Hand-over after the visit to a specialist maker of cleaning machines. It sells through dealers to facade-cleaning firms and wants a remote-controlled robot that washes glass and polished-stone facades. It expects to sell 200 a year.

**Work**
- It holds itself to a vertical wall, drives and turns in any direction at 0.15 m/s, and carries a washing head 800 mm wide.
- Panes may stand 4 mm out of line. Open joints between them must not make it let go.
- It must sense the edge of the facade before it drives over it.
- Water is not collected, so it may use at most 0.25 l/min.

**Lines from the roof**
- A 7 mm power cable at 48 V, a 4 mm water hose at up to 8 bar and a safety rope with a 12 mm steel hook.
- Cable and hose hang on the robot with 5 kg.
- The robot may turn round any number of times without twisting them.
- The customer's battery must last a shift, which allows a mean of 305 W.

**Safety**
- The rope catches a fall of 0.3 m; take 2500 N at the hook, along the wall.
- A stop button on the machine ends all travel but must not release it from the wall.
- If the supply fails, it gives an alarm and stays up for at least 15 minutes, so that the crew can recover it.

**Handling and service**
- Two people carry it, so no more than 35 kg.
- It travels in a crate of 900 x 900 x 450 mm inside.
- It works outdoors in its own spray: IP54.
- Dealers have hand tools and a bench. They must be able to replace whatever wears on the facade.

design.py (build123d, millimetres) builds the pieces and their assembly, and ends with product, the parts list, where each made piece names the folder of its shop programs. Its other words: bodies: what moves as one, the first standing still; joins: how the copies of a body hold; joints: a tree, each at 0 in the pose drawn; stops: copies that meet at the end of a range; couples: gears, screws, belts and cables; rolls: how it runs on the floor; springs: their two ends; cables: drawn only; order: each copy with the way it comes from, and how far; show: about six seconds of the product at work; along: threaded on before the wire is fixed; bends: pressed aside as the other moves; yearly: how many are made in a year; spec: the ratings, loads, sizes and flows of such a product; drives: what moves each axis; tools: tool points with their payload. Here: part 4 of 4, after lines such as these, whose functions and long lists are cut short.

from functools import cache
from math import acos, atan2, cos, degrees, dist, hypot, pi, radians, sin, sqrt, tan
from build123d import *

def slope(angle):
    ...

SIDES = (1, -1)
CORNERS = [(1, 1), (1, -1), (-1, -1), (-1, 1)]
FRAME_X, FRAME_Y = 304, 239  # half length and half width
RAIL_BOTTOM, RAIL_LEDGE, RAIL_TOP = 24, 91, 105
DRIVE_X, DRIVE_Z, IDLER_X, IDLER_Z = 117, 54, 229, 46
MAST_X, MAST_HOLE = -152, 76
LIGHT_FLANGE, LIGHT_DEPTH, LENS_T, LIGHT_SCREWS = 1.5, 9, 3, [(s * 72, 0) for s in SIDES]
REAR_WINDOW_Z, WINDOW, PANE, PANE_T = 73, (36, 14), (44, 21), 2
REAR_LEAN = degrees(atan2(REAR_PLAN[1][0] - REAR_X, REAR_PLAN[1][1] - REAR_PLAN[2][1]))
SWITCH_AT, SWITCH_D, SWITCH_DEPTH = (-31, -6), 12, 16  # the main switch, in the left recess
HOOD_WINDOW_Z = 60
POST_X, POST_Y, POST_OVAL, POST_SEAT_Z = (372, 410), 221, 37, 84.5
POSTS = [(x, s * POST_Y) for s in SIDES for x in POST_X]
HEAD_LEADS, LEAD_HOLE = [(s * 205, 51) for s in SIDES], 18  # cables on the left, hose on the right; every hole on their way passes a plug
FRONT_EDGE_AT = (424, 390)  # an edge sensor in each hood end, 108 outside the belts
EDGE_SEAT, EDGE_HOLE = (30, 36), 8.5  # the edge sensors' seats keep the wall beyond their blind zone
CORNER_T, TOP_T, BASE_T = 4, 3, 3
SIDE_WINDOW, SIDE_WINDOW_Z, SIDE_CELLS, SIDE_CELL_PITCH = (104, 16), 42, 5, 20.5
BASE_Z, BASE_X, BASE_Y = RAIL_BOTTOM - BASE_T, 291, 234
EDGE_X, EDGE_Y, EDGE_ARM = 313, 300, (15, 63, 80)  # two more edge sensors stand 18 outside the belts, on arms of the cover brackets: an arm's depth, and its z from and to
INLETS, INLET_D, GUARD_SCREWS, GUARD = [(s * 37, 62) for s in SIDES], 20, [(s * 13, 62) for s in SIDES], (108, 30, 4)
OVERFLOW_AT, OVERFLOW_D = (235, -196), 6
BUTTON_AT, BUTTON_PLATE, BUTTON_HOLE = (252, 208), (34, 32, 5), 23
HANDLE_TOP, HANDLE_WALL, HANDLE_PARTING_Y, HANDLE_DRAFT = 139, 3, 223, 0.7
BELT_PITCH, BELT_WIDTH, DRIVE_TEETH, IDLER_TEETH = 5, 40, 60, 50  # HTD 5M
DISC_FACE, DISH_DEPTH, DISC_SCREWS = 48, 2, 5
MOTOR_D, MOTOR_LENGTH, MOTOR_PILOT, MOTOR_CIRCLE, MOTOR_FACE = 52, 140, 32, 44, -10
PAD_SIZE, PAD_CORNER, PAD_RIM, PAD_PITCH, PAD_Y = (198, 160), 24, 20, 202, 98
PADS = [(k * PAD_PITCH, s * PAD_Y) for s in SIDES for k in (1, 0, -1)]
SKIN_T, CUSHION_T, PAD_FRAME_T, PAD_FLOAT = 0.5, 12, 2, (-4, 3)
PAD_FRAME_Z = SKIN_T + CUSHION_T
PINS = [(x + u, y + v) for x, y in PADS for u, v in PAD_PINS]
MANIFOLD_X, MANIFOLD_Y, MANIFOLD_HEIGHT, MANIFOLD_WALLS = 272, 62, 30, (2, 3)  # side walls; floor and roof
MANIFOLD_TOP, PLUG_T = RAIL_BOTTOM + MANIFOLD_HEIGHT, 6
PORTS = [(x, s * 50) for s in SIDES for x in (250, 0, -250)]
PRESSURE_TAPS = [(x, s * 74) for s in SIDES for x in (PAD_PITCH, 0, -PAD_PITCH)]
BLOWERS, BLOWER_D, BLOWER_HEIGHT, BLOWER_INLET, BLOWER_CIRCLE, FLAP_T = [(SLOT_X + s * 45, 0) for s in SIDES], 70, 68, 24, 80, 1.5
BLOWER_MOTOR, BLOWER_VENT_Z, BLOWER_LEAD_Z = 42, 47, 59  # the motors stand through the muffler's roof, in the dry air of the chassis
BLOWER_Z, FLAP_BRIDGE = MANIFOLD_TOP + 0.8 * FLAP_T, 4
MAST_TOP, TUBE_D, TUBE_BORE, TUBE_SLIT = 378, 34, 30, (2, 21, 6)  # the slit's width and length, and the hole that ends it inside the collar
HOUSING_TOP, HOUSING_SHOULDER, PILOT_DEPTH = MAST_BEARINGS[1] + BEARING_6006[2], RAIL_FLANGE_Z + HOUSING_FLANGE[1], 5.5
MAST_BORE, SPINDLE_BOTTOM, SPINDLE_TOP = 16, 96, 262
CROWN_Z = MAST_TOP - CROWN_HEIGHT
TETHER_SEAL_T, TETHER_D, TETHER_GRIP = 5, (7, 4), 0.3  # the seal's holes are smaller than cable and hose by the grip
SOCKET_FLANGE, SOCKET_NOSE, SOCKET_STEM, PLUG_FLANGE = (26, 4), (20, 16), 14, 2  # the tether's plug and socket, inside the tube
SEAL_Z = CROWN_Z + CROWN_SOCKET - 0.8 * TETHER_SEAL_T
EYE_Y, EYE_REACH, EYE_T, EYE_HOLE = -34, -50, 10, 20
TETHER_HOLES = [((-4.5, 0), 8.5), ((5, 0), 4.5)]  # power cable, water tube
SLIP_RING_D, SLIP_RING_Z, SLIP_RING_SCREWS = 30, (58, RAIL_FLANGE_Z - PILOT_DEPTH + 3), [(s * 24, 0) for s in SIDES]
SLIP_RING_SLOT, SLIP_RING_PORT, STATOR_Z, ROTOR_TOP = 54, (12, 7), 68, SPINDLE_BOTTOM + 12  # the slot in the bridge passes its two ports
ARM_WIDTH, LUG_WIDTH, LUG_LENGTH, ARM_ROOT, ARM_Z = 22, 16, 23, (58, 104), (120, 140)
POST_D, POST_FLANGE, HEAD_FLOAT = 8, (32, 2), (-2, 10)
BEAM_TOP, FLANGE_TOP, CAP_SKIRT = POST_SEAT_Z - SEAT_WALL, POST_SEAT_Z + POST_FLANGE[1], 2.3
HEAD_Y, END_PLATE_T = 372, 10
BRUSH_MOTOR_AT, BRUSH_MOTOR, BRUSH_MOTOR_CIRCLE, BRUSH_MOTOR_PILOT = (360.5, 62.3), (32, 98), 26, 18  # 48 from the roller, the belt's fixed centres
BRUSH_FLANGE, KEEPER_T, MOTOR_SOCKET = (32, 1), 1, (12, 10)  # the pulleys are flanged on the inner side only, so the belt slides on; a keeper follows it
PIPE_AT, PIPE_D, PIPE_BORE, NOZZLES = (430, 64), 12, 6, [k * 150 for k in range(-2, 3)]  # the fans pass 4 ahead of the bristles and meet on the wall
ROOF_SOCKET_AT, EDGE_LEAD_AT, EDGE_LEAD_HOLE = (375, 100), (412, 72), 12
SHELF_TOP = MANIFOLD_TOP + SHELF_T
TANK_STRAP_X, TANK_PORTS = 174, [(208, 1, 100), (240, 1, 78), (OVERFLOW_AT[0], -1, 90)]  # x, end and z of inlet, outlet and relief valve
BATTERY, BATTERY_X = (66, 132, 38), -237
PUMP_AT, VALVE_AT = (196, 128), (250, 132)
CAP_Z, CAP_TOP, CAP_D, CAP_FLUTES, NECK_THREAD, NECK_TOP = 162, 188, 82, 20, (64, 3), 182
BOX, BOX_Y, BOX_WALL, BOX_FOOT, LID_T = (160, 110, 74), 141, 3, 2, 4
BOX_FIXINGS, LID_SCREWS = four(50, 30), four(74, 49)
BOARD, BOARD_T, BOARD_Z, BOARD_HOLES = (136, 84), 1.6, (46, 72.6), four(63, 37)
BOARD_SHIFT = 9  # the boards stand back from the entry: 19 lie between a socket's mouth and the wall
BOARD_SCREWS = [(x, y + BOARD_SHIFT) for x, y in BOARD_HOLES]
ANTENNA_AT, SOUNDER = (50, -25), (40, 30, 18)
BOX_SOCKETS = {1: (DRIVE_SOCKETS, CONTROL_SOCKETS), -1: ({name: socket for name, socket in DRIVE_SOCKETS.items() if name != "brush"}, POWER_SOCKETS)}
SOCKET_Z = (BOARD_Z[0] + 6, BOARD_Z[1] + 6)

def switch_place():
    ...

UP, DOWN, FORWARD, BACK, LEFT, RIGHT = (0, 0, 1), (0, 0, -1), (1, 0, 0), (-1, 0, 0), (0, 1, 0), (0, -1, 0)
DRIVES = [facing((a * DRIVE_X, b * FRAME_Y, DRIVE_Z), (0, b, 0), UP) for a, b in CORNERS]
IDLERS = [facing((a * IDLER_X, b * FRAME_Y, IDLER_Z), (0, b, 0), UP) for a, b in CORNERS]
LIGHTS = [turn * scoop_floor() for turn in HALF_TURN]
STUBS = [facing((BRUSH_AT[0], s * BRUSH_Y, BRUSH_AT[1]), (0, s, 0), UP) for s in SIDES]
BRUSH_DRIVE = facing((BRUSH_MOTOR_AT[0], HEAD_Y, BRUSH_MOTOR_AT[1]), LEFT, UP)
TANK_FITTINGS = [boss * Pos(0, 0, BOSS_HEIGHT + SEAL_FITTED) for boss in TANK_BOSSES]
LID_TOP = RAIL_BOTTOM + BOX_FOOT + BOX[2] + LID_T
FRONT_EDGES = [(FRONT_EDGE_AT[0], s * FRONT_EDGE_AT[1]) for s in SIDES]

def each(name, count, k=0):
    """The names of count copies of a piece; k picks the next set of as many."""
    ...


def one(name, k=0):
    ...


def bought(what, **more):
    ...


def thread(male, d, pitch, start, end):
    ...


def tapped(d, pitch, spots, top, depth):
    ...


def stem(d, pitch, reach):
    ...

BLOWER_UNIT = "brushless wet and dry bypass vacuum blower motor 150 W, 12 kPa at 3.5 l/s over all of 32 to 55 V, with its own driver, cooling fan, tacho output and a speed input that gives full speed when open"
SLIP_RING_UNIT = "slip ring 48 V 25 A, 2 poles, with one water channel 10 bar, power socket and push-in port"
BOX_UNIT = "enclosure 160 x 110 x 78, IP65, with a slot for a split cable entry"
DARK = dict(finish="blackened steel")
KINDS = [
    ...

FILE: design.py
    (bought(BLOWER_UNIT, finish="aluminium", grams=40), "Impeller"),
    (bought(SLIP_RING_UNIT, finish="black plastic", grams=110), "Slip ring"),
    (bought(SLIP_RING_UNIT, finish="stainless steel", grams=40), "Slip ring rotor"),
    (bought(BOX_UNIT, finish="grey plastic", material="ABS V0", grams=190, threads=tapped(3, 0.5, LID_SCREWS, BOX_FOOT + BOX[2], 10) + tapped(3, 0.5, BOARD_SCREWS, BOARD_Z[0] - RAIL_BOTTOM, 9)), "Box"),
    (bought("enclosure lid 160 x 110 with seal", finish="grey plastic", material="ABS V0", grams=70), "Box lid"),
    (bought("enclosure lid 160 x 110 with seal and a tapped hole M8 x 1", finish="grey plastic", material="ABS V0", grams=70, threads=tapped(8, 1, [ANTENNA_AT], LID_T, LID_T)), "Antenna lid"),
    (bought("stub antenna 2.4 GHz, IP67, M8 x 1 stud, with a coaxial lead and U.FL plug", finish="black plastic", grams=10, threads=stem(8, 1, 6)), "Antenna"),
    (bought("alarm sounder 24 V 1 W, 100 dB, IP65", finish="black plastic", grams=25, threads=tapped(4, 0.7, [(y, 0) for y, _ in GUARD_SCREWS], 0, 8)), "Sounder"),
    (bought("key switch 12 mm, IP65, 48 V 0.5 A", finish="black plastic", grams=12, threads=stem(SWITCH_D, 0.75, SWITCH_DEPTH)), "Main switch"),
    (bought("panel nut M12 x 0.75", finish="brass", material="brass C360", grams=1, threads=tapped(SWITCH_D, 0.75, [(0, 0)], 2.5, 2.5)), "Switch nut"),
    (bought("hybrid panel socket, 2 poles 48 V 25 A and one self-sealing water coupling 10 bar, IP67", finish="black plastic", grams=25), "Tether socket"),
    (bought("hybrid cable plug, 2 poles 48 V 25 A and one self-sealing water coupling 10 bar, IP67, with cable and hose clamp for 200 N", finish="black plastic", grams=60), "Tether plug"),
    (bought("sensor junction M10 x 1, potted, with an M8 socket and three leads", finish="black plastic", grams=10, threads=stem(10, 1, 8)), "Roof socket"),
    (bought("timing belt HTD 500-5M, 40 wide, with 5 mm grip tread", finish="black rubber", material="rubber", grams=160), "Belt"),
    (bought("timing belt HTD 186-3M, 9 wide", finish="black rubber", material="rubber", grams=5), "Brush belt"),
    (bought("timing pulley HTD 3M, 30 teeth, one flange, bore 8", finish="aluminium", material="aluminium 6061-T6", grams=18, threads=[thread(False, 3, 0.5, (13, 0, 6), (4, 0, 6))]), "Brush pulley"),
    (bought("roller brush sleeve 60 x 30, nylon bristles", finish="#30343c plastic", material="PA6", grams=420), "Bristles"),
    (bought("BEARING 6805"), "Bearing inner ring, Bearing outer ring"),  # the ball bearings have rubber seals, and those of wheels and brush are stainless
    (bought("BEARING 6006"), "Mast inner ring, Mast outer ring"),
    (bought("double linear ball bearing LM8LUU, 8 x 15 x 45, stainless, sealed", finish="blackened steel", material="stainless steel 420", grams=31), "Ball bushing"),
    (bought("BEARING 6000"), "Brush inner ring, Brush outer ring"),
    (bought("circlip DIN 471 25 x 1.2, stainless", finish="stainless steel", material="stainless spring steel 301", grams=2, flexible=True), "Circlip"),
    (bought("circlip DIN 471 30 x 1.5, stainless", finish="stainless steel", material="stainless spring steel 301", grams=3, flexible=True), "Mast circlip"),
    (bought("slit cable grommet with two membranes, hole 16, wall 2", finish="black rubber", material="rubber EPDM", grams=1), "Beam grommet"),
    (bought("slit oval cable grommet 30 x 16, wall 4", finish="black rubber", material="rubber EPDM", grams=0.5), "Slot grommet"),
    (bought("DIN6799 4", material="stainless spring steel 301"), "Pad clip"),
    (bought("parallel key DIN 6885 A 4 x 4 x 20", finish="stainless steel", material="stainless steel 304", grams=2.5), "Key"),
    (bought("ISO2338 4x28", material="stainless steel 304"), "Stub pin"),
    (bought("ISO2338 4x8", material="stainless steel 304"), "Corner dowel"),
    (bought("hexagon spacer M3 x 25, male and female", finish="brass", material="brass C360", grams=5, threads=stem(3, 0.5, 7) + tapped(3, 0.5, [(0, 0)], 25, 8)), "Board spacer"),
    (bought("latching push button 22 mm, stainless, IP67, normally closed, 24 V 3 A", finish="stainless steel", grams=35, threads=stem(22, 1, 16)), "Stop button"),
    (bought("pressure sensor -40 to 0 kPa, M5, 5 V, RS-485", finish="stainless steel", grams=12, threads=stem(5, 0.8, 4)), "Pressure sensor"),
    (bought("ultrasonic edge sensor M8, 20 to 100 mm, IP67, 5 V, RS-485", finish="black plastic", grams=12, threads=stem(8, 1, 10)), "Edge sensor"),
    (bought("time-of-flight distance sensor, potted, 5 V, RS-485", finish="black plastic", grams=6), "Distance sensor"),
    (bought("backup battery 36 V 2.6 Ah, 10 lithium cells for 20 A in a flanged case with protection, thermistor, charger and a switch input that turns its output off", finish="blue plastic", grams=560), "Backup battery"),
    (bought("diaphragm water pump 24 V 10 W, 4 bar, 0.4 l/min", finish="black plastic", grams=210), "Pump"),
    (bought("solenoid water valve 24 V 3 W with flow sensor", finish="black plastic", grams=90), "Water valve"),
    (bought("demand valve with inlet strainer, 8 bar in, opens at -20 mbar, M10 x 1, push-in 4", finish="white plastic", material="acetal (POM)", grams=14, threads=stem(10, 1, 10)), "Demand valve"),
    (bought("water strainer M10 x 1, push-in 4", finish="white plastic", material="acetal (POM)", grams=8, threads=stem(10, 1, 10)), "Strainer"),
    (bought("relief valve 0.1 bar, M10 x 1, push-in 6", finish="white plastic", material="acetal (POM)", grams=8, threads=stem(10, 1, 10)), "Relief valve"),
    (bought("flat-fan misting nozzle M5, 110 degrees, 40 ml/min, with a tip that turns and locks", finish="stainless steel", material="stainless steel 304", grams=2, threads=stem(5, 0.8, 3)), "Nozzle"),
    (bought("push-in fitting M5 for tube 4", finish="stainless steel", material="stainless steel 304", grams=3, threads=stem(5, 0.8, 3)), "Pipe fitting"),
]
# Screws in metal go in with medium threadlocker; those in a wall of the air or water passages, with thread sealant.
SCREWS = {
    "ISO7380 M2.5x6": "Button plate screw", "ISO7380 M3x6": "Post screw, Keeper screw", "ISO7380 M3x8": "Shell screw", "ISO7380 M4x10": "Base screw, Cap screw", "ISO7380 M4x12": "Rail screw",
    "ISO7380 M4x16": "Handle screw", "ISO7380 M6x16": "Lock screw", "ISO7380 M8x20": "Pipe screw",
    "ISO4762 M3x5": "Strap screw", "ISO4762 M3x6": "Muffler screw, Shelf screw, Pump screw, Battery screw", "ISO4762 M3x8": "Blower screw, Box screw, Board screw", "ISO4762 M3x12": "Brush motor screw",
    "ISO4762 M4x8": "Crossmember screw, Guard screw", "ISO4762 M4x10": "Top plate screw", "ISO4762 M4x12": "Lug screw", "ISO4762 M4x16": "End plate screw", "ISO4762 M4x30": "Hood end screw",
    "ISO4762 M4x60": "Draw screw", "ISO4762 M5x25": "Collar screw", "ISO4762 M6x16": "Bridge screw", "ISO4762 M6x20": "Housing bolt", "ISO4762 M8x25": "Axle screw",
    "ISO10642 M3x8": "Slip ring screw", "ISO10642 M4x8": "Flange screw", "ISO10642 M3x10": "Disc screw, Arm screw", "ISO10642 M3x12": "Lid screw", "ISO10642 M5x20": "Motor screw",
    "ISO4026 M3x6": "Pulley screw", "ISO4026 M5x12": "Foot screw", "ISO4026 M6x8": "Crown screw",
    "TAPPING 2.2x6.5": "Light screw", "TAPPING 2.9x9.5": "Trim screw, Cover screw", "TAPPING 4.2x16": "Bracket screw", "ISO4032 M4": "Handle nut", "ISO4035 M4": "Handle end nut", "ISO4035 M8x1": "Sensor nut", "ISO7089 M8": "Pipe washer",
}
KINDS += [(bought(size, material="stainless steel 304", **DARK), names) for size, names in SCREWS.items()]
PIECES = {name: entry(name) for entry, names in KINDS for name in names.split(", ")}
PIECES["Drive pulley"]["set"] = PIECES["Idler pulley"]["set"] = True
PIECES["Restrictor"]["threads"] = [thread(True, 10, 1, (0, 0, 2), (0, 0, 9))]
PIECES["Manifold"]["threads"] = tapped(10, 1, PORTS, MANIFOLD_WALLS[1], MANIFOLD_WALLS[1])
PIECES["Filler neck"]["threads"] = [thread(True, *NECK_THREAD, (0, 0, CAP_Z + 3), (0, 0, NECK_TOP))]
PIECES["Filler cap"]["threads"] = [thread(False, *NECK_THREAD, (0, 0, CAP_Z), (0, 0, NECK_TOP - 3))]

PODS = ["front left", "front right", "rear right", "rear left"]
PAD_NAMES = [f"{side} {row} pad" for side in ("left", "right") for row in ("front", "middle", "rear")]
BLOWER_NAMES = ["front blower", "rear blower"]


def wheel_copies(k):
    """Wheels 0 to 3 drive; 4 to 7 are their idlers."""
    kind = "Drive" if k < 4 else "Idler"
    own = [f"{kind} {part}-{k % 4 + 1}" for part in ("pulley", "flange ring", "disc")] + each("Disc screw", DISC_SCREWS, k) + each("Bearing outer ring", 2, k) + one("Bearing spacer", k)
    return own + (one("Drive shaft", k) + one("Key", k) + one("Drive dog", k) if k < 4 else [])


BODIES = {
    "frame": ["Base plate-1"],
    **{f"{pod} wheel": wheel_copies(k) for k, pod in enumerate(PODS)},
    **{f"{pod} idler": wheel_copies(k + 4) for k, pod in enumerate(PODS)},
    **{name: [f"Pad {layer}-{k + 1}" for layer in ("frame", "skin", "cushion")] for k, name in enumerate(PAD_NAMES)},
    **{name: one("Impeller", k) for k, name in enumerate(BLOWER_NAMES)},
    "mast": ["Mast spindle-1", "Slip ring rotor-1", "Mast foot-1", "Mast tube-1", "Mast collar-1", "Mast crown-1", "Tether socket-1", "Tether plug-1", "Tether seal-1", "Mast circlip-1",
             *(copy for name in ("Mast inner ring", "Foot screw", "Collar screw", "Lock screw", "Crown screw") for copy in each(name, 2))],
    "head": ["Head beam-1", "Hood-1", "Left hood end-1", "Right hood end-1", "Left end plate-1", "Right end plate-1", "Blade-1", "Front bumper-1", "Spray pipe-1", "Pipe fitting-1", "Brush motor-1", "Brush belt-1", "Pane-1", "Distance sensor-1", "Roof socket-1",
             *(copy for name, count in {"Post": 4, "Post cap": 4, "Cap screw": 4, "Post screw": 16, "End plate screw": 4, "Hood end screw": 4, "Pipe screw": 2, "Pipe washer": 2, "Nozzle": len(NOZZLES), "Brush outer ring": 2, "Brush motor screw": 4,
                                        "Beam grommet": 2, "Edge sensor": 2, "Sensor nut": 2}.items() for copy in each(name, count))],
    "brush drive": ["Brush motor shaft-1", "Brush pulley-1", "Pulley screw-1"],
    "brush": ["Brush core-1", "Bristles-1", "Brush pulley-2", "Pulley screw-2", "Belt keeper-1", "Keeper screw-1", *each("Brush stub", 2), *each("Stub pin", 2), *each("Brush inner ring", 2)],
}


def hinge(name, at, axis, on="frame"):
    return {"name": name, "type": "hinge", "on": on, "moves": name, "at": list(at), "axis": list(axis)}


JOINTS = [
    *(hinge(f"{pod} wheel", place.position, LEFT) for pod, place in zip(PODS, DRIVES)),
    *(hinge(f"{pod} idler", place.position, LEFT) for pod, place in zip(PODS, IDLERS)),
    # A pad drops below the belts' plane only over a lower pane, or where the belts stand on something higher.
    *({"name": name, "type": "slide", "on": "frame", "moves": name, "at": [x, y, PAD_FRAME_Z], "axis": UP, "range": list(PAD_FLOAT)} for name, (x, y) in zip(PAD_NAMES, PADS)),
    *(hinge(name, (x, y, MANIFOLD_TOP), UP) for name, (x, y) in zip(BLOWER_NAMES, BLOWERS)),
    hinge("mast", (MAST_X, 0, HOUSING_TOP), UP),
    # On the wall the last 2 mm of the head's way down bend its blade and bristles.
    {"name": "head", "type": "slide", "on": "frame", "moves": "head", "at": [sum(POST_X) / 2, 0, ARM_Z[0]], "axis": UP, "range": list(HEAD_FLOAT)},
    hinge("brush drive", BRUSH_DRIVE.position, LEFT, "head"),
    hinge("brush", STUBS[0].position, LEFT, "head"),
]

JOINS = [
    *([f"Bearing outer ring-{n + 1}", f"{'Drive' if n < 8 else 'Idler'} pulley-{n // 2 % 4 + 1}", "press"] for n in range(16)),
    *([f"{kind} pulley-{n}", f"{kind} flange ring-{n}", "stake"] for kind in ("Drive", "Idler") for n in range(1, 5)),
    *([ring, "Mast housing-1", "press"] for ring in each("Mast outer ring", 2)),
    *([f"Circlip-{n + 1}", shaft, "snap"] for n, shaft in enumerate(each("Drive spindle", 4) + each("Idler axle", 4))),
    *([pin, "Base plate-1", "press"] for pin in each("Guide pin", len(PINS))),
    *([f"Pad clip-{n + 1}", f"Guide pin-{n + 1}", "snap"] for n in range(len(PINS))),
    *([f"Pad {a}-{n + 1}", f"Pad {b}-{n + 1}", "glue"] for n in range(len(PADS)) for a, b in (("skin", "cushion"), ("cushion", "frame"))),
    *([gasket, "Base plate-1", "glue"] for gasket in each("Pad gasket", len(PADS))),
    *([plug, "Manifold-1", "glue"] for plug in each("Manifold plug", 2)),
    *([f"Ball bushing-{n + 1}", f"Arm-{n // 2 + 1}", "glue"] for n in range(4)),
    *([f"Light {a}-{n}", b.format(n), "glue"] for n in (1, 2) for a, b in (("lens", "Light bezel-{}"), ("bezel", "Shell-1"))),
    *([pane, wall, "glue"] for pane, wall in zip(each("Pane", 2) + each("Side pane", 2), ["Hood-1", "Rear cover-1"] + each("Side rail", 2))),
    *([sensor, pane, "glue"] for sensor, pane in zip(each("Distance sensor", 4), each("Pane", 2) + each("Side pane", 2))),
    *([bumper, "Base plate-1", "glue"] for bumper in each("Side bumper", 2)),
    *([ring, "Head beam-1", "snap"] for ring in each("Beam grommet", 2)),
    *([pin, f"Corner plate-{n % 2 + 1}", "press"] for n, pin in enumerate(each("Corner dowel", 4))),
    *([f"Slot grommet-{n}", f"Corner plate-{n}", "glue"] for n in range(1, 5)),
    *([boss, "Tank-1", "weld"] for boss in each("Tank boss", len(TANK_PORTS))),
    *([f"Brush inner ring-{n}", f"Brush stub-{n}", "press"] for n in (1, 2)),
    ["Rear bumper-1", "Rear cover-1", "glue"], ["Muffler lining-1", "Muffler-1", "glue"], ["Bristles-1", "Brush core-1", "glue"], ["Filler neck-1", "Tank-1", "weld"],
    ["Mast inner ring-2", "Mast spindle-1", "press"], ["Mast circlip-1", "Mast spindle-1", "snap"], ["Tether socket-1", "Mast spindle-1", "glue"], ["Mast collar-1", "Mast tube-1", "clamp"],
]


def put(copies, way=None, travel=60, **more):
    step = {"put": [copies] if isinstance(copies, str) else copies, **more}
    return {**step, "from": list(way), "travel": travel} if way else step


def group(name, steps, way, travel):
    return [{"group": name, "steps": steps}, put("@" + name, way, travel)]


def bearing(n, kind="Bearing"):
    return [f"{kind} inner ring-{n}", f"{kind} outer ring-{n}"]


def rail_steps(side):
    """A rail with its window, top plates, handles and idler axles."""
    out, inward = (0, side, 0), (0, -side, 0)
    n = 0 if side > 0 else 1
    steps = [put(one("Side rail", n)), put(one("Side pane", n), inward), put(one("Distance sensor", n + 2), inward)]
    for k in (k for k, corner in enumerate(CORNERS) if corner[1] == side):
        plate = ["Left top plate-1", "Right top plate-1", "Rear top plate-1", "Rear top plate-2"][k]
        handle = ["Left handle-1", "Right handle-1", "Left handle-2", "Right handle-2"][k]
        steps += [put(plate, UP), put(handle, UP), put(each("Handle nut", 2, k) + one("Handle end nut", k), inward, 35), put(each("Handle screw", 3, k), DOWN, 20)]
        steps += [put(one("Tension block", k), inward), put(one("Idler axle", k), out), put(one("Axle screw", k), out, 80)]
    return steps


def pod_steps(k):
    out = (0, CORNERS[k][1], 0)
    motor = [put(one("Drive motor", k) + one("Drive shaft", k)), put(one("Key", k), UP, 10), put(one("Drive spindle", k), out), put(each("Motor screw", 4, k), out)]
    steps = group(f"{PODS[k]} motor", motor, out, 170) + [put(each("Flange screw", 4, k), out)]
    for n, kind in ((k, "Drive"), (k + 4, "Idler")):
        stack = [put(one(f"{kind} flange ring", k)), put(one(f"{kind} pulley", k), out), put(bearing(2 * n + 1), out), put(one("Bearing spacer", n), out), put(bearing(2 * n + 2), out)]
        steps += group(f"{PODS[k]} {kind.lower()} pulley", stack, out, 60) + [put(one("Circlip", n), out, 20)]
    return steps + [put(one("Drive dog", k), out), put(one("Belt", k), out), put(one("Drive disc", k) + one("Idler disc", k), out), put(each("Disc screw", DISC_SCREWS, k) + each("Disc screw", DISC_SCREWS, k + 4), out)]


def corner_steps(k):
    end = (CORNERS[k][0], 0, 0)
    part, screws = (one("Arm lug", k), each("Lug screw", 2, k)) if k < 2 else (one(("Right cover bracket", "Cover bracket")[k - 2]), each("Bracket screw", 2, k - 2))
    dowels = one("Corner dowel", k) + one("Corner dowel", k + 2) if k < 2 else []
    sensor = [put(one("Edge sensor", 5 - k), path=[[0, 0, 11], [0, -30 * CORNERS[k][1], 0]]), put(one("Sensor nut", 5 - k), DOWN, 15)] if k >= 2 else []
    steps = group(f"{PODS[k]} corner", [put(one("Corner plate", k)), put(dowels + one("Slot grommet", k), (-end[0], 0, 0), 15), put(part, end), put(screws, (-end[0], 0, 0)), *sensor], end, 40)
    return steps + [put(each("Rail screw", 2, k), end), put(each("Crossmember screw", 2, k), path=[[-35 * end[0], 0, 0], [0, 0, 80]]), put(each("Top plate screw", 2, k), UP), put(one("Draw screw", k), end, 80)]


def pad_steps(k):
    layers = [put(one("Pad frame", k)), put(one("Pad cushion", k), DOWN), put(one("Pad skin", k), DOWN)]
    return [put(one("Pad gasket", k), DOWN, 30), put(each("Pad spring", 4, k), DOWN, 30), *group(PAD_NAMES[k], layers, DOWN, 40), put(each("Pad clip", 4, k), path=[[0, -9, 0], [0, 0, -20]])]


def light_steps(k):
    out = LIGHTS[k].z_axis.direction
    return group(f"light {k + 1}", [put(one("Light bezel", k)), put(one("Light lens", k), out, 20)], out, 30) + [put(one("Light board", k), -out, 20), put(each("Light screw", 2, k), -out, 15)]


def hood_end_steps(k):
    out, name = (0, SIDES[k], 0), ("Left", "Right")[k]
    steps = [put(f"{name} hood end-1"), put(one("Edge sensor", k), path=[[0, 0, 11], [0, -30 * SIDES[k], 0]]), put(one("Sensor nut", k), DOWN, 15)]
    return group(f"{name.lower()} hood end", steps, out, 60) + [put(each("Hood end screw", 2, k), out)]


RAIL_STEPS = [{"group": "left rail", "steps": rail_steps(1)}, put("@left rail"), put("Mast bridge-1", DOWN, 80), put(each("Bridge screw", 4), DOWN, 80), *group("right rail", rail_steps(-1), RIGHT, 60), put(each("Bridge screw", 4, 1), DOWN, 80)]
BEARING_STEPS = [put("Mast housing-1"), put(bearing(1, "Mast"), DOWN), *group("mast spindle", [put("Mast spindle-1"), put(bearing(2, "Mast"), DOWN, 110), put("Tether socket-1", UP, 30)], UP, 110), put("Mast circlip-1", DOWN)]
MAST_STEPS = [put(["Slip ring-1", "Slip ring rotor-1"], UP), put(each("Slip ring screw", 2), UP, 20), *group("mast bearings", BEARING_STEPS, UP, 50), put(each("Housing bolt", 6), UP, 30)]
TANK_STEPS = [put("Tank-1"), put("Filler neck-1", UP),
              *(put(copy, (0, end, 0), 30) for k, (fitted, (_, end, _)) in enumerate(zip(("Demand valve-1", "Strainer-1", "Relief valve-1"), TANK_PORTS)) for copy in (one("Tank boss", k), one("Port seal", k), fitted))]
SHELL_STEPS = [put("Shell-1"), put("Mast trim-1", UP), put(each("Trim screw", 3), DOWN, 20), *light_steps(0), *light_steps(1)]
REAR_STEPS = [put("Rear cover-1"), put("Pane-2", FORWARD), put("Distance sensor-2", FORWARD), put("Rear bumper-1", DOWN),
              put("Main switch-1", switch_place().z_axis.direction, 25), put("Switch nut-1", -switch_place().z_axis.direction, 20)]
BRUSH_STEPS = [put("Brush core-1"), put("Brush stub-1", LEFT), put("Brush stub-2", RIGHT), put(each("Stub pin", 2), UP), put("Bristles-1", LEFT, 780), put(bearing(1, "Brush"), LEFT), put(bearing(2, "Brush"), RIGHT)]
PIPE_STEPS = [put("Spray pipe-1"), put(each("Nozzle", len(NOZZLES)), DOWN), put("Pipe fitting-1", BACK)]
HEAD_STEPS = [
    put("Head beam-1"), put(each("Beam grommet", 2), BACK, 15), put("Roof socket-1", DOWN, 20), *group("hood", [put("Hood-1"), put("Pane-1", BACK, 20), put("Distance sensor-1", BACK, 20)], UP, 110), put(each("Post", 4), UP), put(each("Post screw", 16), DOWN, 20),
    put(["Blade-1", "Front bumper-1"], LEFT, 800),
    put("Right end plate-1", RIGHT, 40), put(each("End plate screw", 2, 1), RIGHT),
    *group("spray pipe", PIPE_STEPS, LEFT, 800), put("Pipe washer-2", RIGHT), put("Pipe screw-2", RIGHT), *group("roller", BRUSH_STEPS, LEFT, 800),
    *group("left end", [put("Left end plate-1"), put(["Brush motor-1", "Brush motor shaft-1"], RIGHT), put(each("Brush motor screw", 4), LEFT)], LEFT, 130),
    put("Pipe washer-1", LEFT), put(each("End plate screw", 2) + ["Pipe screw-1"], LEFT), put(each("Brush pulley", 2), LEFT), put("Pulley screw-1", UP, 10), put("Pulley screw-2", UP, 10),
    put("Brush belt-1", LEFT, 20), put("Belt keeper-1", LEFT, 20), put("Keeper screw-1", LEFT, 20),
    *hood_end_steps(0), *hood_end_steps(1), put(each("Head spring", 4), UP, 70),
    *(step for k in range(2) for step in group(f"arm {k + 1}", [put(one("Arm", k)), put(each("Ball bushing", 2, k), UP, 50)], UP, 60)), put(each("Post cap", 4), UP), put(each("Cap screw", 4), UP),
]
ORDER = [
    put("Base plate-1"), put(each("Guide pin", len(PINS)), UP, 30), *group("manifold", [put("Manifold-1"), put("Manifold plug-1", FORWARD), put("Manifold plug-2", BACK)], UP, 20),
    put(each("Restrictor", 6), DOWN, 20), put(each("Pressure sensor", 6), UP), put(each("Shelf", 2), UP), put(each("Shelf screw", 8), UP),
    *group("rails", RAIL_STEPS, UP, 90), put(each("Base screw", 12), DOWN, 20),
    *group("front crossmember", [put("Crossmember-1"), put("Inlet guard-1", BACK), put(each("Guard screw", 2), FORWARD)], FORWARD, 60),
    *group("rear crossmember", [put("Crossmember-2"), put("Sounder-1", FORWARD), put(each("Guard screw", 2, 1), BACK)], BACK, 60), put(each("Base screw", 20)[12:], DOWN, 20),
    *(step for k in range(4) for step in corner_steps(k)), put("Button plate-1", UP, 15), put(each("Button plate screw", 4), UP, 10), put("Stop button-1", UP),
    *(step for k in range(4) for step in pod_steps(k)), *(step for k in range(len(PADS)) for step in pad_steps(k)), put(each("Side bumper", 2), DOWN),
    *MAST_STEPS, put(each("Check flap", 2), UP), *(put(one("Blower", k) + one("Impeller", k), UP) for k in range(2)), put(each("Blower screw", 8), UP),
    *group("muffler", [put("Muffler-1"), put("Muffler lining-1", DOWN, 80)], UP, 70), put(each("Muffler screw", 4), UP),
    *group("tank", TANK_STEPS, UP, 100), put("Backup battery-1", UP), put("Tank strap-1", UP, 100), put(each("Strap screw", 2) + each("Battery screw", 2), UP),
    put(["Pump-1", "Water valve-1"], UP), put(each("Pump screw", 6), UP),
    put(each("Box", 2), UP, 100), put(each("Box screw", 8), UP, 90), put(each("Drive board", 2), UP, 70), put(each("Board spacer", 8), UP, 70), put(["Control board-1", "Power board-1"], UP), put(each("Board screw", 8), UP),
    put(["Left entry seal-1", "Right entry seal-1"], UP, 70), *group("left lid", [put("Antenna lid-1"), put("Antenna-1", UP)], UP, 40), put("Box lid-1", UP), put(each("Lid screw", 8), UP),
    *group("shell", SHELL_STEPS, UP, 180), put(each("Shell screw", 6), UP), *group("cap", [put("Filler cap-1"), put("Cap seal-1", DOWN)], UP, 40),
    put("Mast foot-1", UP, 80), put("Foot screw-1", FORWARD, 20), put("Foot screw-2", BACK, 20), put("Mast tube-1", UP), put("Mast collar-1", UP, 170), put(each("Collar screw", 2) + ["Lock screw-1"], FORWARD, 30), put("Lock screw-2", BACK, 30),
    put("Tether plug-1", UP, 110), put("Tether seal-1", UP), put("Mast crown-1", UP), put("Crown screw-1", FORWARD), put("Crown screw-2", BACK),
    *group("rear cover", REAR_STEPS, BACK, 50), *(put(each("Cover screw", 2, k), (-1, s * slope(REAR_LEAN), 0), 15) for k, s in enumerate(SIDES)),
    *group("head", HEAD_STEPS, FORWARD, 50), *(put(each("Arm screw", 4, k), (0, SIDES[k % 2], 0), 15) for k in range(4)),
]


def lead(d, *corners, finish="black rubber", body="frame", then=None):
    """A cable along straight runs, bent to 3.3 d at each corner. then = (k, body): from corner k on it rides on that body."""
    points = [Vector(*corner) for corner in corners]
    runs = [(b - a).normalized() for a, b in zip(points, points[1:])]
    through = [(0, points[0], runs[0])]
    for k, (before, after) in enumerate(zip(runs, runs[1:]), 1):
        reach = 3.3 * d * slope(before.get_angle(after) / 2)
        through += [(k, points[k] - before * reach, before), (k, points[k] + after * reach, after)]
    through.append((len(runs), points[-1], runs[-1]))
    return {"d": d, "finish": finish, "through": [[then[1] if then and k >= then[0] else body, [round(c, 1) for c in at], [round(c, 3) for c in way]] for k, at, way in through]}


def plugged(box, name, lane):
    """The first run of a cable: out of a socket in the left (1) or right (-1) box and through its entry seal, to a lane beside the manifold."""
    x, z = next((sockets[name][0], z) for sockets, z in zip(BOX_SOCKETS[box], SOCKET_Z) if name in sockets)
    return [(box * x, box * (BOX_Y + BOARD_SHIFT - BOARD[1] / 2), z), (box * x, box * lane, z)]

def raised(run, z):
    """A run with one more corner straight above its end."""
    return [*run, (*run[-1][:2], z)]


def head_loop(y):
    """A loop of slack behind the corner plate; from its foot on, the cable floats with the head."""
    return [(175, y, 36), (235, y, 36), (262, y, LEAD_Z)]


def sensor_chain(side):
    """From the middle pressure sensor of one side to the other two, the side window and the rear edge sensor."""
    y, slot, z, high = side * PRESSURE_TAPS[0][1], side * LEAD_Y, EDGE_SEAT[1] + 9, EDGE_ARM[1] - 7
    return [lead(3, (4.5, y, 31), (86, y, 31), (86, side * 210, 36), (50, side * 229.5, SIDE_WINDOW_Z), (15, side * 229.5, SIDE_WINDOW_Z)),
            *(lead(3, (end * 4.5, y, 37), (end * (PAD_PITCH - 4.5), y, 37)) for end in SIDES),
            lead(3, (-PAD_PITCH - 4.5, y, 37), (-271, y, 37), (-271, slot, high), (-EDGE_X, slot, high), (-EDGE_X, side * 250, high), (-EDGE_X, side * 275, z), (-EDGE_X, side * (EDGE_Y - 5.5), z))]


def edge_lead(side):
    """From the junction in the head's roof, along the beam and through an end plate to a front edge sensor."""
    (x, y), (lane, z), top = ROOF_SOCKET_AT, EDGE_LEAD_AT, EDGE_SEAT[1] + 12
    return lead(3, (x + 6, y + 2 * side, 69.5), (lane, y + 2 * side, 69.5), (lane, y + 40 * side, z), (lane, side * 392.5, z), (FRONT_EDGE_AT[0], side * FRONT_EDGE_AT[1], top + 10), (*FRONT_EDGES[SIDES.index(side)], top), body="head")


MOTOR_END_Y, STATOR_Y, BLOWER_SOCKET_Z = FRAME_Y + MOTOR_FACE - MOTOR_LENGTH, SLIP_RING_D / 2 + SLIP_RING_PORT[1], BLOWER_Z + BLOWER_LEAD_Z
LIGHT_LEADS = [[(-70, s * 100, 112), (-70, s * 140, 112), *(tuple((light * Pos(0, 0, -LIGHT_DEPTH - BOARD_T - run)).position) for run in (28, 0))] for s, light in zip(SIDES, LIGHTS)]  # loops that let the shell lift by 200
(LEAD_Y, LEAD_Z), PUMP_PORT_X, PUMP_TOP, WATER = HEAD_LEADS[0], PUMP_AT[0] + 22, SHELF_TOP + 44, "blue plastic"
INLET, OUTLET, RELIEF = (tuple((port * Pos(0, 0, length)).position) for port, length in zip(TANK_FITTINGS, (16, 20, 20)))
SWITCH_LEAD = [tuple((switch_place() * Pos(-run, 0, 3 - SWITCH_DEPTH)).position) for run in (SWITCH_D / 2, 25)]

# Rails
#   48 V line, 6.4 A mean and 20 A peak: the tether, through its plug in the mast, the slip ring and a 25 A fuse on the power board.
#   48 V drives, 12.2 A peak: from the line only, through two 16 A relays in series and a fuse for each drive board (10 A left, 7 A right); motors and brakes.
#     The stop button holds one relay and the controller the other, which closes once 47 ohms have charged the boards; it reads the rail to find a welded contact.
#   Hold, 48 V or 36 V, 10.5 A peak: the line or the backup battery (15 A fuse), joined by diodes; a fuse for each blower (7 A) and for the converter (2 A).
#     The battery gives 42 V at most, so it rests while the tether is live. If the tether fails the drives die and brake, the sounder and the radio
#     give the alarm, and the battery holds the robot for 40 minutes, or 18 at full speed. The key switch turns the battery off for carrying and storage.
#   24 V, 2 A: converter on the power board; relays, control board, and behind a 1.5 A fuse pump, valve, lights and sounder.
#   9 V, 5 V and 3.3 V: a converter and two regulators on each drive board; gate drivers, Hall sensors, encoders and logic.
#   5 V, 3 A, and 3.3 V: converter and regulator on the control board; logic, radio and bus sensors.
# Loads and inputs
#   Wheel motors, 1.3 A rated and 2.4 A peak, each with its 48 V brake (0.1 A), Hall sensors and encoder: channels A and B of the drive board on
#     their side, one 12-core cable each. A brake is released only while the drive rail is live.
#   Brush motor, 1.1 A rated and 2.2 A peak, with Hall sensors: third channel of the left drive board, 8-core cable to its socket in the head.
#   Blowers, 1.3 A each at 6.6 kPa, 3.1 A at full speed and 4.7 A on a low battery: hold rail, so a stop never drops the robot; 4-core cable each
#     (supply, return, speed, tacho). Each has its own speed line, which the controller can only pull down: a reset or a loose lead gives full speed.
#   Stop button: 2-core cable to the power board, which reports it to the control board with the volts of line, battery and drive rail.
#   Key switch: 2-core cable to the battery's switch input. The controller does not climb without a charged battery.
#   Pump, valve with flow sensor, sounder and both light boards: switches on the control board, one cable each.
#   Remote control: radio on the control board, with a coaxial lead to the antenna on its box, under the plastic shell.
#   Six pressure, four edge and four distance sensors: RS-485 from the control board, in a left, a right and a head chain.
#   CAN runs from the control board through the power board to both drive boards, in their supply cables.
CABLES = [
    lead(TETHER_D[0], *((MAST_X + TETHER_HOLES[0][0][0], 0, z) for z in (MAST_TOP - 2, SEAL_Z)), body="mast"),
    lead(TETHER_D[0], (MAST_X - 3.5, 0, SPINDLE_TOP - SOCKET_STEM), (MAST_X - 3.5, 0, ROTOR_TOP), body="mast"),
    lead(6, *plugged(-1, "tether", 65), (MAST_X, -65, STATOR_Z), (MAST_X, -STATOR_Y, STATOR_Z)),
    lead(5, *plugged(-1, "battery", 56), (-110, -56, 76), (-170, -40, 76), (BATTERY_X + BATTERY[0] / 2, -40, 76)),
    lead(3, *SWITCH_LEAD, (-322, 100, 68), (-322, INLETS[0][0], INLETS[0][1] + 5), (BATTERY_X - BATTERY[0] / 2, INLETS[0][0], INLETS[0][1] + 5)),
    lead(6, *plugged(-1, "right drive", 64), *plugged(-1, "supply", 64)[::-1]),
    lead(6, *raised(plugged(-1, "left drive", 64), 119), (-75, -64, 119), (-75, 0, 75), (-75, 65, 72), *plugged(1, "supply", 65)[::-1]),
    lead(6, *raised(plugged(-1, "control", 60), 137), *raised(plugged(1, "power", 60), 137)[::-1]),
    *(lead(6, *plugged(box, name, 66), (box * end * DRIVE_X, box * 66, DRIVE_Z), (box * end * DRIVE_X, box * MOTOR_END_Y, DRIVE_Z)) for box in SIDES for name, end in (("motor A", 1), ("motor B", -1))),
    *(lead(4, *raised(plugged(-1, name, lane), BLOWER_SOCKET_Z), (x, -lane, BLOWER_SOCKET_Z), (x, -BLOWER_MOTOR / 2, BLOWER_SOCKET_Z)) for name, (x, _), lane in zip(BLOWER_NAMES, BLOWERS, (72, 54))),
    lead(3, *raised(plugged(-1, "stop", 76), 109), (139, -76, 109), (139, 150, 106), (205, 172, 98), (BUTTON_AT[0], 172, 64), (*BUTTON_AT, 64), (*BUTTON_AT, RAIL_TOP + TOP_T + BUTTON_PLATE[2] - 34)),
    lead(5, *plugged(1, "brush", 68), (90, 68, 72), (100, 110, 90), (150, 180, 90), *head_loop(LEAD_Y + 1.7), (BRUSH_MOTOR_AT[0], LEAD_Y + 1.7, LEAD_Z), (BRUSH_MOTOR_AT[0], 238, BRUSH_MOTOR_AT[1]),
         (BRUSH_MOTOR_AT[0], HEAD_Y - BRUSH_MOTOR[1] - MOTOR_SOCKET[1], BRUSH_MOTOR_AT[1]), then=(6, "head")),
    lead(4, *plugged(1, "pump", 71), (138, 71, 82), (138, PUMP_AT[1], 77), (PUMP_AT[0] - 42, PUMP_AT[1], SHELF_TOP + 19)),
    lead(4, *raised(plugged(1, "valve", 70), 118), (150, 160, 118), (VALVE_AT[0], 166, SHELF_TOP + 34), (VALVE_AT[0], VALVE_AT[1] + 10.5, SHELF_TOP + 34)),
    lead(3, *raised(plugged(1, "left light", 74), 112), *LIGHT_LEADS[0]),
    lead(3, *raised(plugged(1, "right light", 74), 146), (7, -90, 146), *LIGHT_LEADS[1]),
    lead(3, *plugged(1, "sounder", 74), (-120, 74, 73), (-287, 74, 73), (-287, SOUNDER[0] / 2, 73)),
    lead(1.1, (46, BOX_Y + BOARD_SHIFT + 12, BOARD_Z[1] + BOARD_T), (46, BOX_Y + BOARD_SHIFT + 12, 90), (ANTENNA_AT[0], BOX_Y + ANTENNA_AT[1], 90), (ANTENNA_AT[0], BOX_Y + ANTENNA_AT[1], LID_TOP - 6)),
    lead(3, *plugged(1, "left bus", PRESSURE_TAPS[0][1]), (0, PRESSURE_TAPS[0][1], 66), (*PRESSURE_TAPS[1], RAIL_BOTTOM + 17)),
    lead(3, *plugged(1, "right bus", 68), (-90, 68, 88), (-90, -76, 88), (-60, -76, 65), (*PRESSURE_TAPS[4], 65), (*PRESSURE_TAPS[4], RAIL_BOTTOM + 17)),
    *(hop for side in SIDES for hop in sensor_chain(side)),
    lead(3, (-PAD_PITCH - 4.5, PRESSURE_TAPS[0][1], 31), (-274, PRESSURE_TAPS[0][1], 31), (-278, *INLETS[0]), (-335, *INLETS[0]), (-335, 27, REAR_WINDOW_Z), (-335, 15, REAR_WINDOW_Z)),
    lead(3, *raised(plugged(1, "head bus", 74), 108), (0, 140, 108), (140, 165, 108), *head_loop(LEAD_Y - 2.7), (356, LEAD_Y - 2.7, LEAD_Z), (ROOF_SOCKET_AT[0], 140, 72), (ROOF_SOCKET_AT[0], ROOF_SOCKET_AT[1] + 6, 72), then=(6, "head")),
    lead(3, (ROOF_SOCKET_AT[0] + 5, ROOF_SOCKET_AT[1], BEAM_TOP + 3), (400, 85, 93), (426, 60, 93), (438, 46, 79), (450, 36, HOOD_WINDOW_Z), (451, 15, HOOD_WINDOW_Z), body="head"),
    *(edge_lead(side) for side in SIDES),
    # Water: tether plug, slip ring, tank with its overflow, pump, valve, spray pipe
    lead(TETHER_D[1], *((MAST_X + TETHER_HOLES[1][0][0], 0, z) for z in (MAST_TOP - 2, SEAL_Z)), finish=WATER, body="mast"),
    lead(TETHER_D[1], (MAST_X + 4.5, 0, SPINDLE_TOP - SOCKET_STEM), (MAST_X + 4.5, 0, ROTOR_TOP), finish=WATER, body="mast"),
    lead(4, (MAST_X, STATOR_Y, STATOR_Z), (MAST_X, 50, STATOR_Z), (-98, 50, STATOR_Z), (-70, 55, 102), (132, 55, 102), (150, 109, 102), (INLET[0], 109, INLET[2]), INLET, finish=WATER),
    lead(OVERFLOW_D, RELIEF, (*OVERFLOW_AT, RELIEF[2]), (*OVERFLOW_AT, BASE_Z), finish=WATER),
    lead(4, OUTLET, (OUTLET[0], 115, OUTLET[2]), (OUTLET[0] + 5, 110, 118), (PUMP_PORT_X, PUMP_AT[1] - 8, 118), (PUMP_PORT_X, PUMP_AT[1] - 8, PUMP_TOP), finish=WATER),
    lead(4, (PUMP_PORT_X, PUMP_AT[1] + 8, PUMP_TOP), (PUMP_PORT_X, PUMP_AT[1] + 8, 115), (*VALVE_AT, 115), (*VALVE_AT, PUMP_TOP), finish=WATER),
    lead(4, (VALVE_AT[0] + 15, VALVE_AT[1], SHELF_TOP + 12), (281, VALVE_AT[1], SHELF_TOP + 12), (281, -LEAD_Y, LEAD_Z), (352, -LEAD_Y, LEAD_Z), (368, -LEAD_Y, PIPE_AT[1]), (PIPE_AT[0] - PIPE_D / 2 - 12, -LEAD_Y, PIPE_AT[1]),
         finish=WATER, then=(2, "head")),  # its long run across the robot gives the slack
]

# Climbing a wall: weight, tether and drag come to 404 N. The springs of pads and head push the robot off with 72 N and 40 N.
#   Six chambers of 248 cm2 at 6.6 kPa pull with 980 N; 60 N of it press the pads, which leaves 808 N on the belts: a friction of 0.5.
#   The lower belts carry 70 % of the load, which asks 7 N m of each of their drives, and 8.5 N m in a turn.
WHEEL_SPEED = round(360 * 150 / (DRIVE_TEETH * BELT_PITCH))  # 0.15 m/s

product = {
    "name": "Facade cleaning robot",
    "yearly": 200,
    "pieces": PIECES,
    "bodies": BODIES,
    "joins": JOINS,
    "joints": JOINTS,
    "stops": [
        {"joint": "head", "at": HEAD_FLOAT[0], "between": ["Post cap-1", "Arm-1"]}, {"joint": "head", "at": HEAD_FLOAT[1], "between": ["Post-1", "Ball bushing-1"]},
        *({"joint": name, "at": at, "between": [f"Pad frame-{k + 1}", f"{stop}-{4 * k + 1}"]} for k, name in enumerate(PAD_NAMES) for at, stop in zip(PAD_FLOAT, ("Pad clip", "Guide pin"))),
    ],
    "couples": [
        *({"follows": f"{pod} idler", "drive": f"{pod} wheel", "between": [f"Idler pulley-{k + 1}", f"Drive pulley-{k + 1}"], "belt": f"Belt-{k + 1}"} for k, pod in enumerate(PODS)),
        {"follows": "brush", "drive": "brush drive", "between": ["Brush pulley-2", "Brush pulley-1"], "belt": "Brush belt-1"},
    ],
    "drives": [
        *({"joint": f"{pod} wheel", "by": one("Drive motor", k) + one("Drive shaft", k), "rated": 10, "peak": 15, "speed": WHEEL_SPEED, "brake": True} for k, pod in enumerate(PODS)),
        {"joint": "brush drive", "by": ["Brush motor-1", "Brush motor shaft-1"], "rated": 1, "peak": 2, "speed": 1800},
        *({"joint": name, "by": one("Blower", k) + one("Impeller", k), "rated": 0.027, "peak": 0.04, "speed": 258000} for k, name in enumerate(BLOWER_NAMES)),
    ],
    "rolls": {"along": FORWARD, "wheels": [[f"{pod} wheel", f"Drive disc-{k + 1}"] for k, pod in enumerate(PODS)]},
    "bends": [[f"Pad gasket-{n + 1}", f"Pad {layer}-{n + 1}"] for n in range(len(PADS)) for layer in ("frame", "cushion")],  # each bellows is bonded to its pad's frame too, and rolls with it
    "springs": [
        *({"copy": f"Pad spring-{n + 1}", "from": ["frame", [x, y, BASE_Z]], "to": [PAD_NAMES[n // 4], [x, y, PAD_FRAME_Z + PAD_FRAME_T]]} for n, (x, y) in enumerate(PINS)),
        *({"copy": f"Head spring-{n + 1}", "from": ["frame", [x, y, ARM_Z[0]]], "to": ["head", [x, y, FLANGE_TOP]]} for n, (x, y) in enumerate(POSTS)),
    ],
    "cables": CABLES,
    "order": ORDER,
    "tools": [{"on": "Mast crown-1", "at": [MAST_X, EYE_Y, CROWN_Z + 18], "payload_kg": 5}],
    "show": [
        {"light": True, "move": {"front blower": 720, "rear blower": 720}, "seconds": 0.5},
        {"move": {"roll": 375, "brush drive": 1800, "front blower": 3600, "rear blower": 3600}, "seconds": 2.5, "steady": True},
        {"move": {"roll": 450, "brush drive": 2160, "head": HEAD_FLOAT[1], "mast": 90}, "seconds": 0.8},
        {"move": {"roll": 150, "brush drive": 3600, "head": 0, "mast": 200}, "seconds": 2.2},
    ],
    "spec": {
        "size": [800, 800, None], "grams": 28000, "volts": 48, "watts": 305, "ip": 54,
        "loads": [
            {"on": "Mast crown-1", "newtons": 2500, "way": FORWARD, "at": [MAST_X, EYE_Y, CROWN_Z + 18]},  # the safety line catches a fall
            {"on": "Base plate-1", "newtons": 1780, "way": DOWN, "at": [0, 0, RAIL_BOTTOM]},  # suction of all six pads at full speed
            {"on": "Left handle-1", "newtons": 140, "way": UP, "at": [180, 234, HANDLE_TOP - 5]},  # carried by two handles
            {"joint": "front left wheel", "newton_metres": 15},
        ],
        "flows": [
            {"of": "air", "bar": 0.12, "in": [*PORTS[0], BASE_Z - 3], "out": [*BLOWERS[0], MANIFOLD_TOP - 1], "bore": 4.5},
            {"of": "water", "bar": 4, "in": [PIPE_AT[0] - PIPE_D / 2 - 10, -LEAD_Y, PIPE_AT[1]], "out": [PIPE_AT[0], 0, PIPE_AT[1] - PIPE_D / 2 - 4], "bore": 0.8},
        ],
    },
}
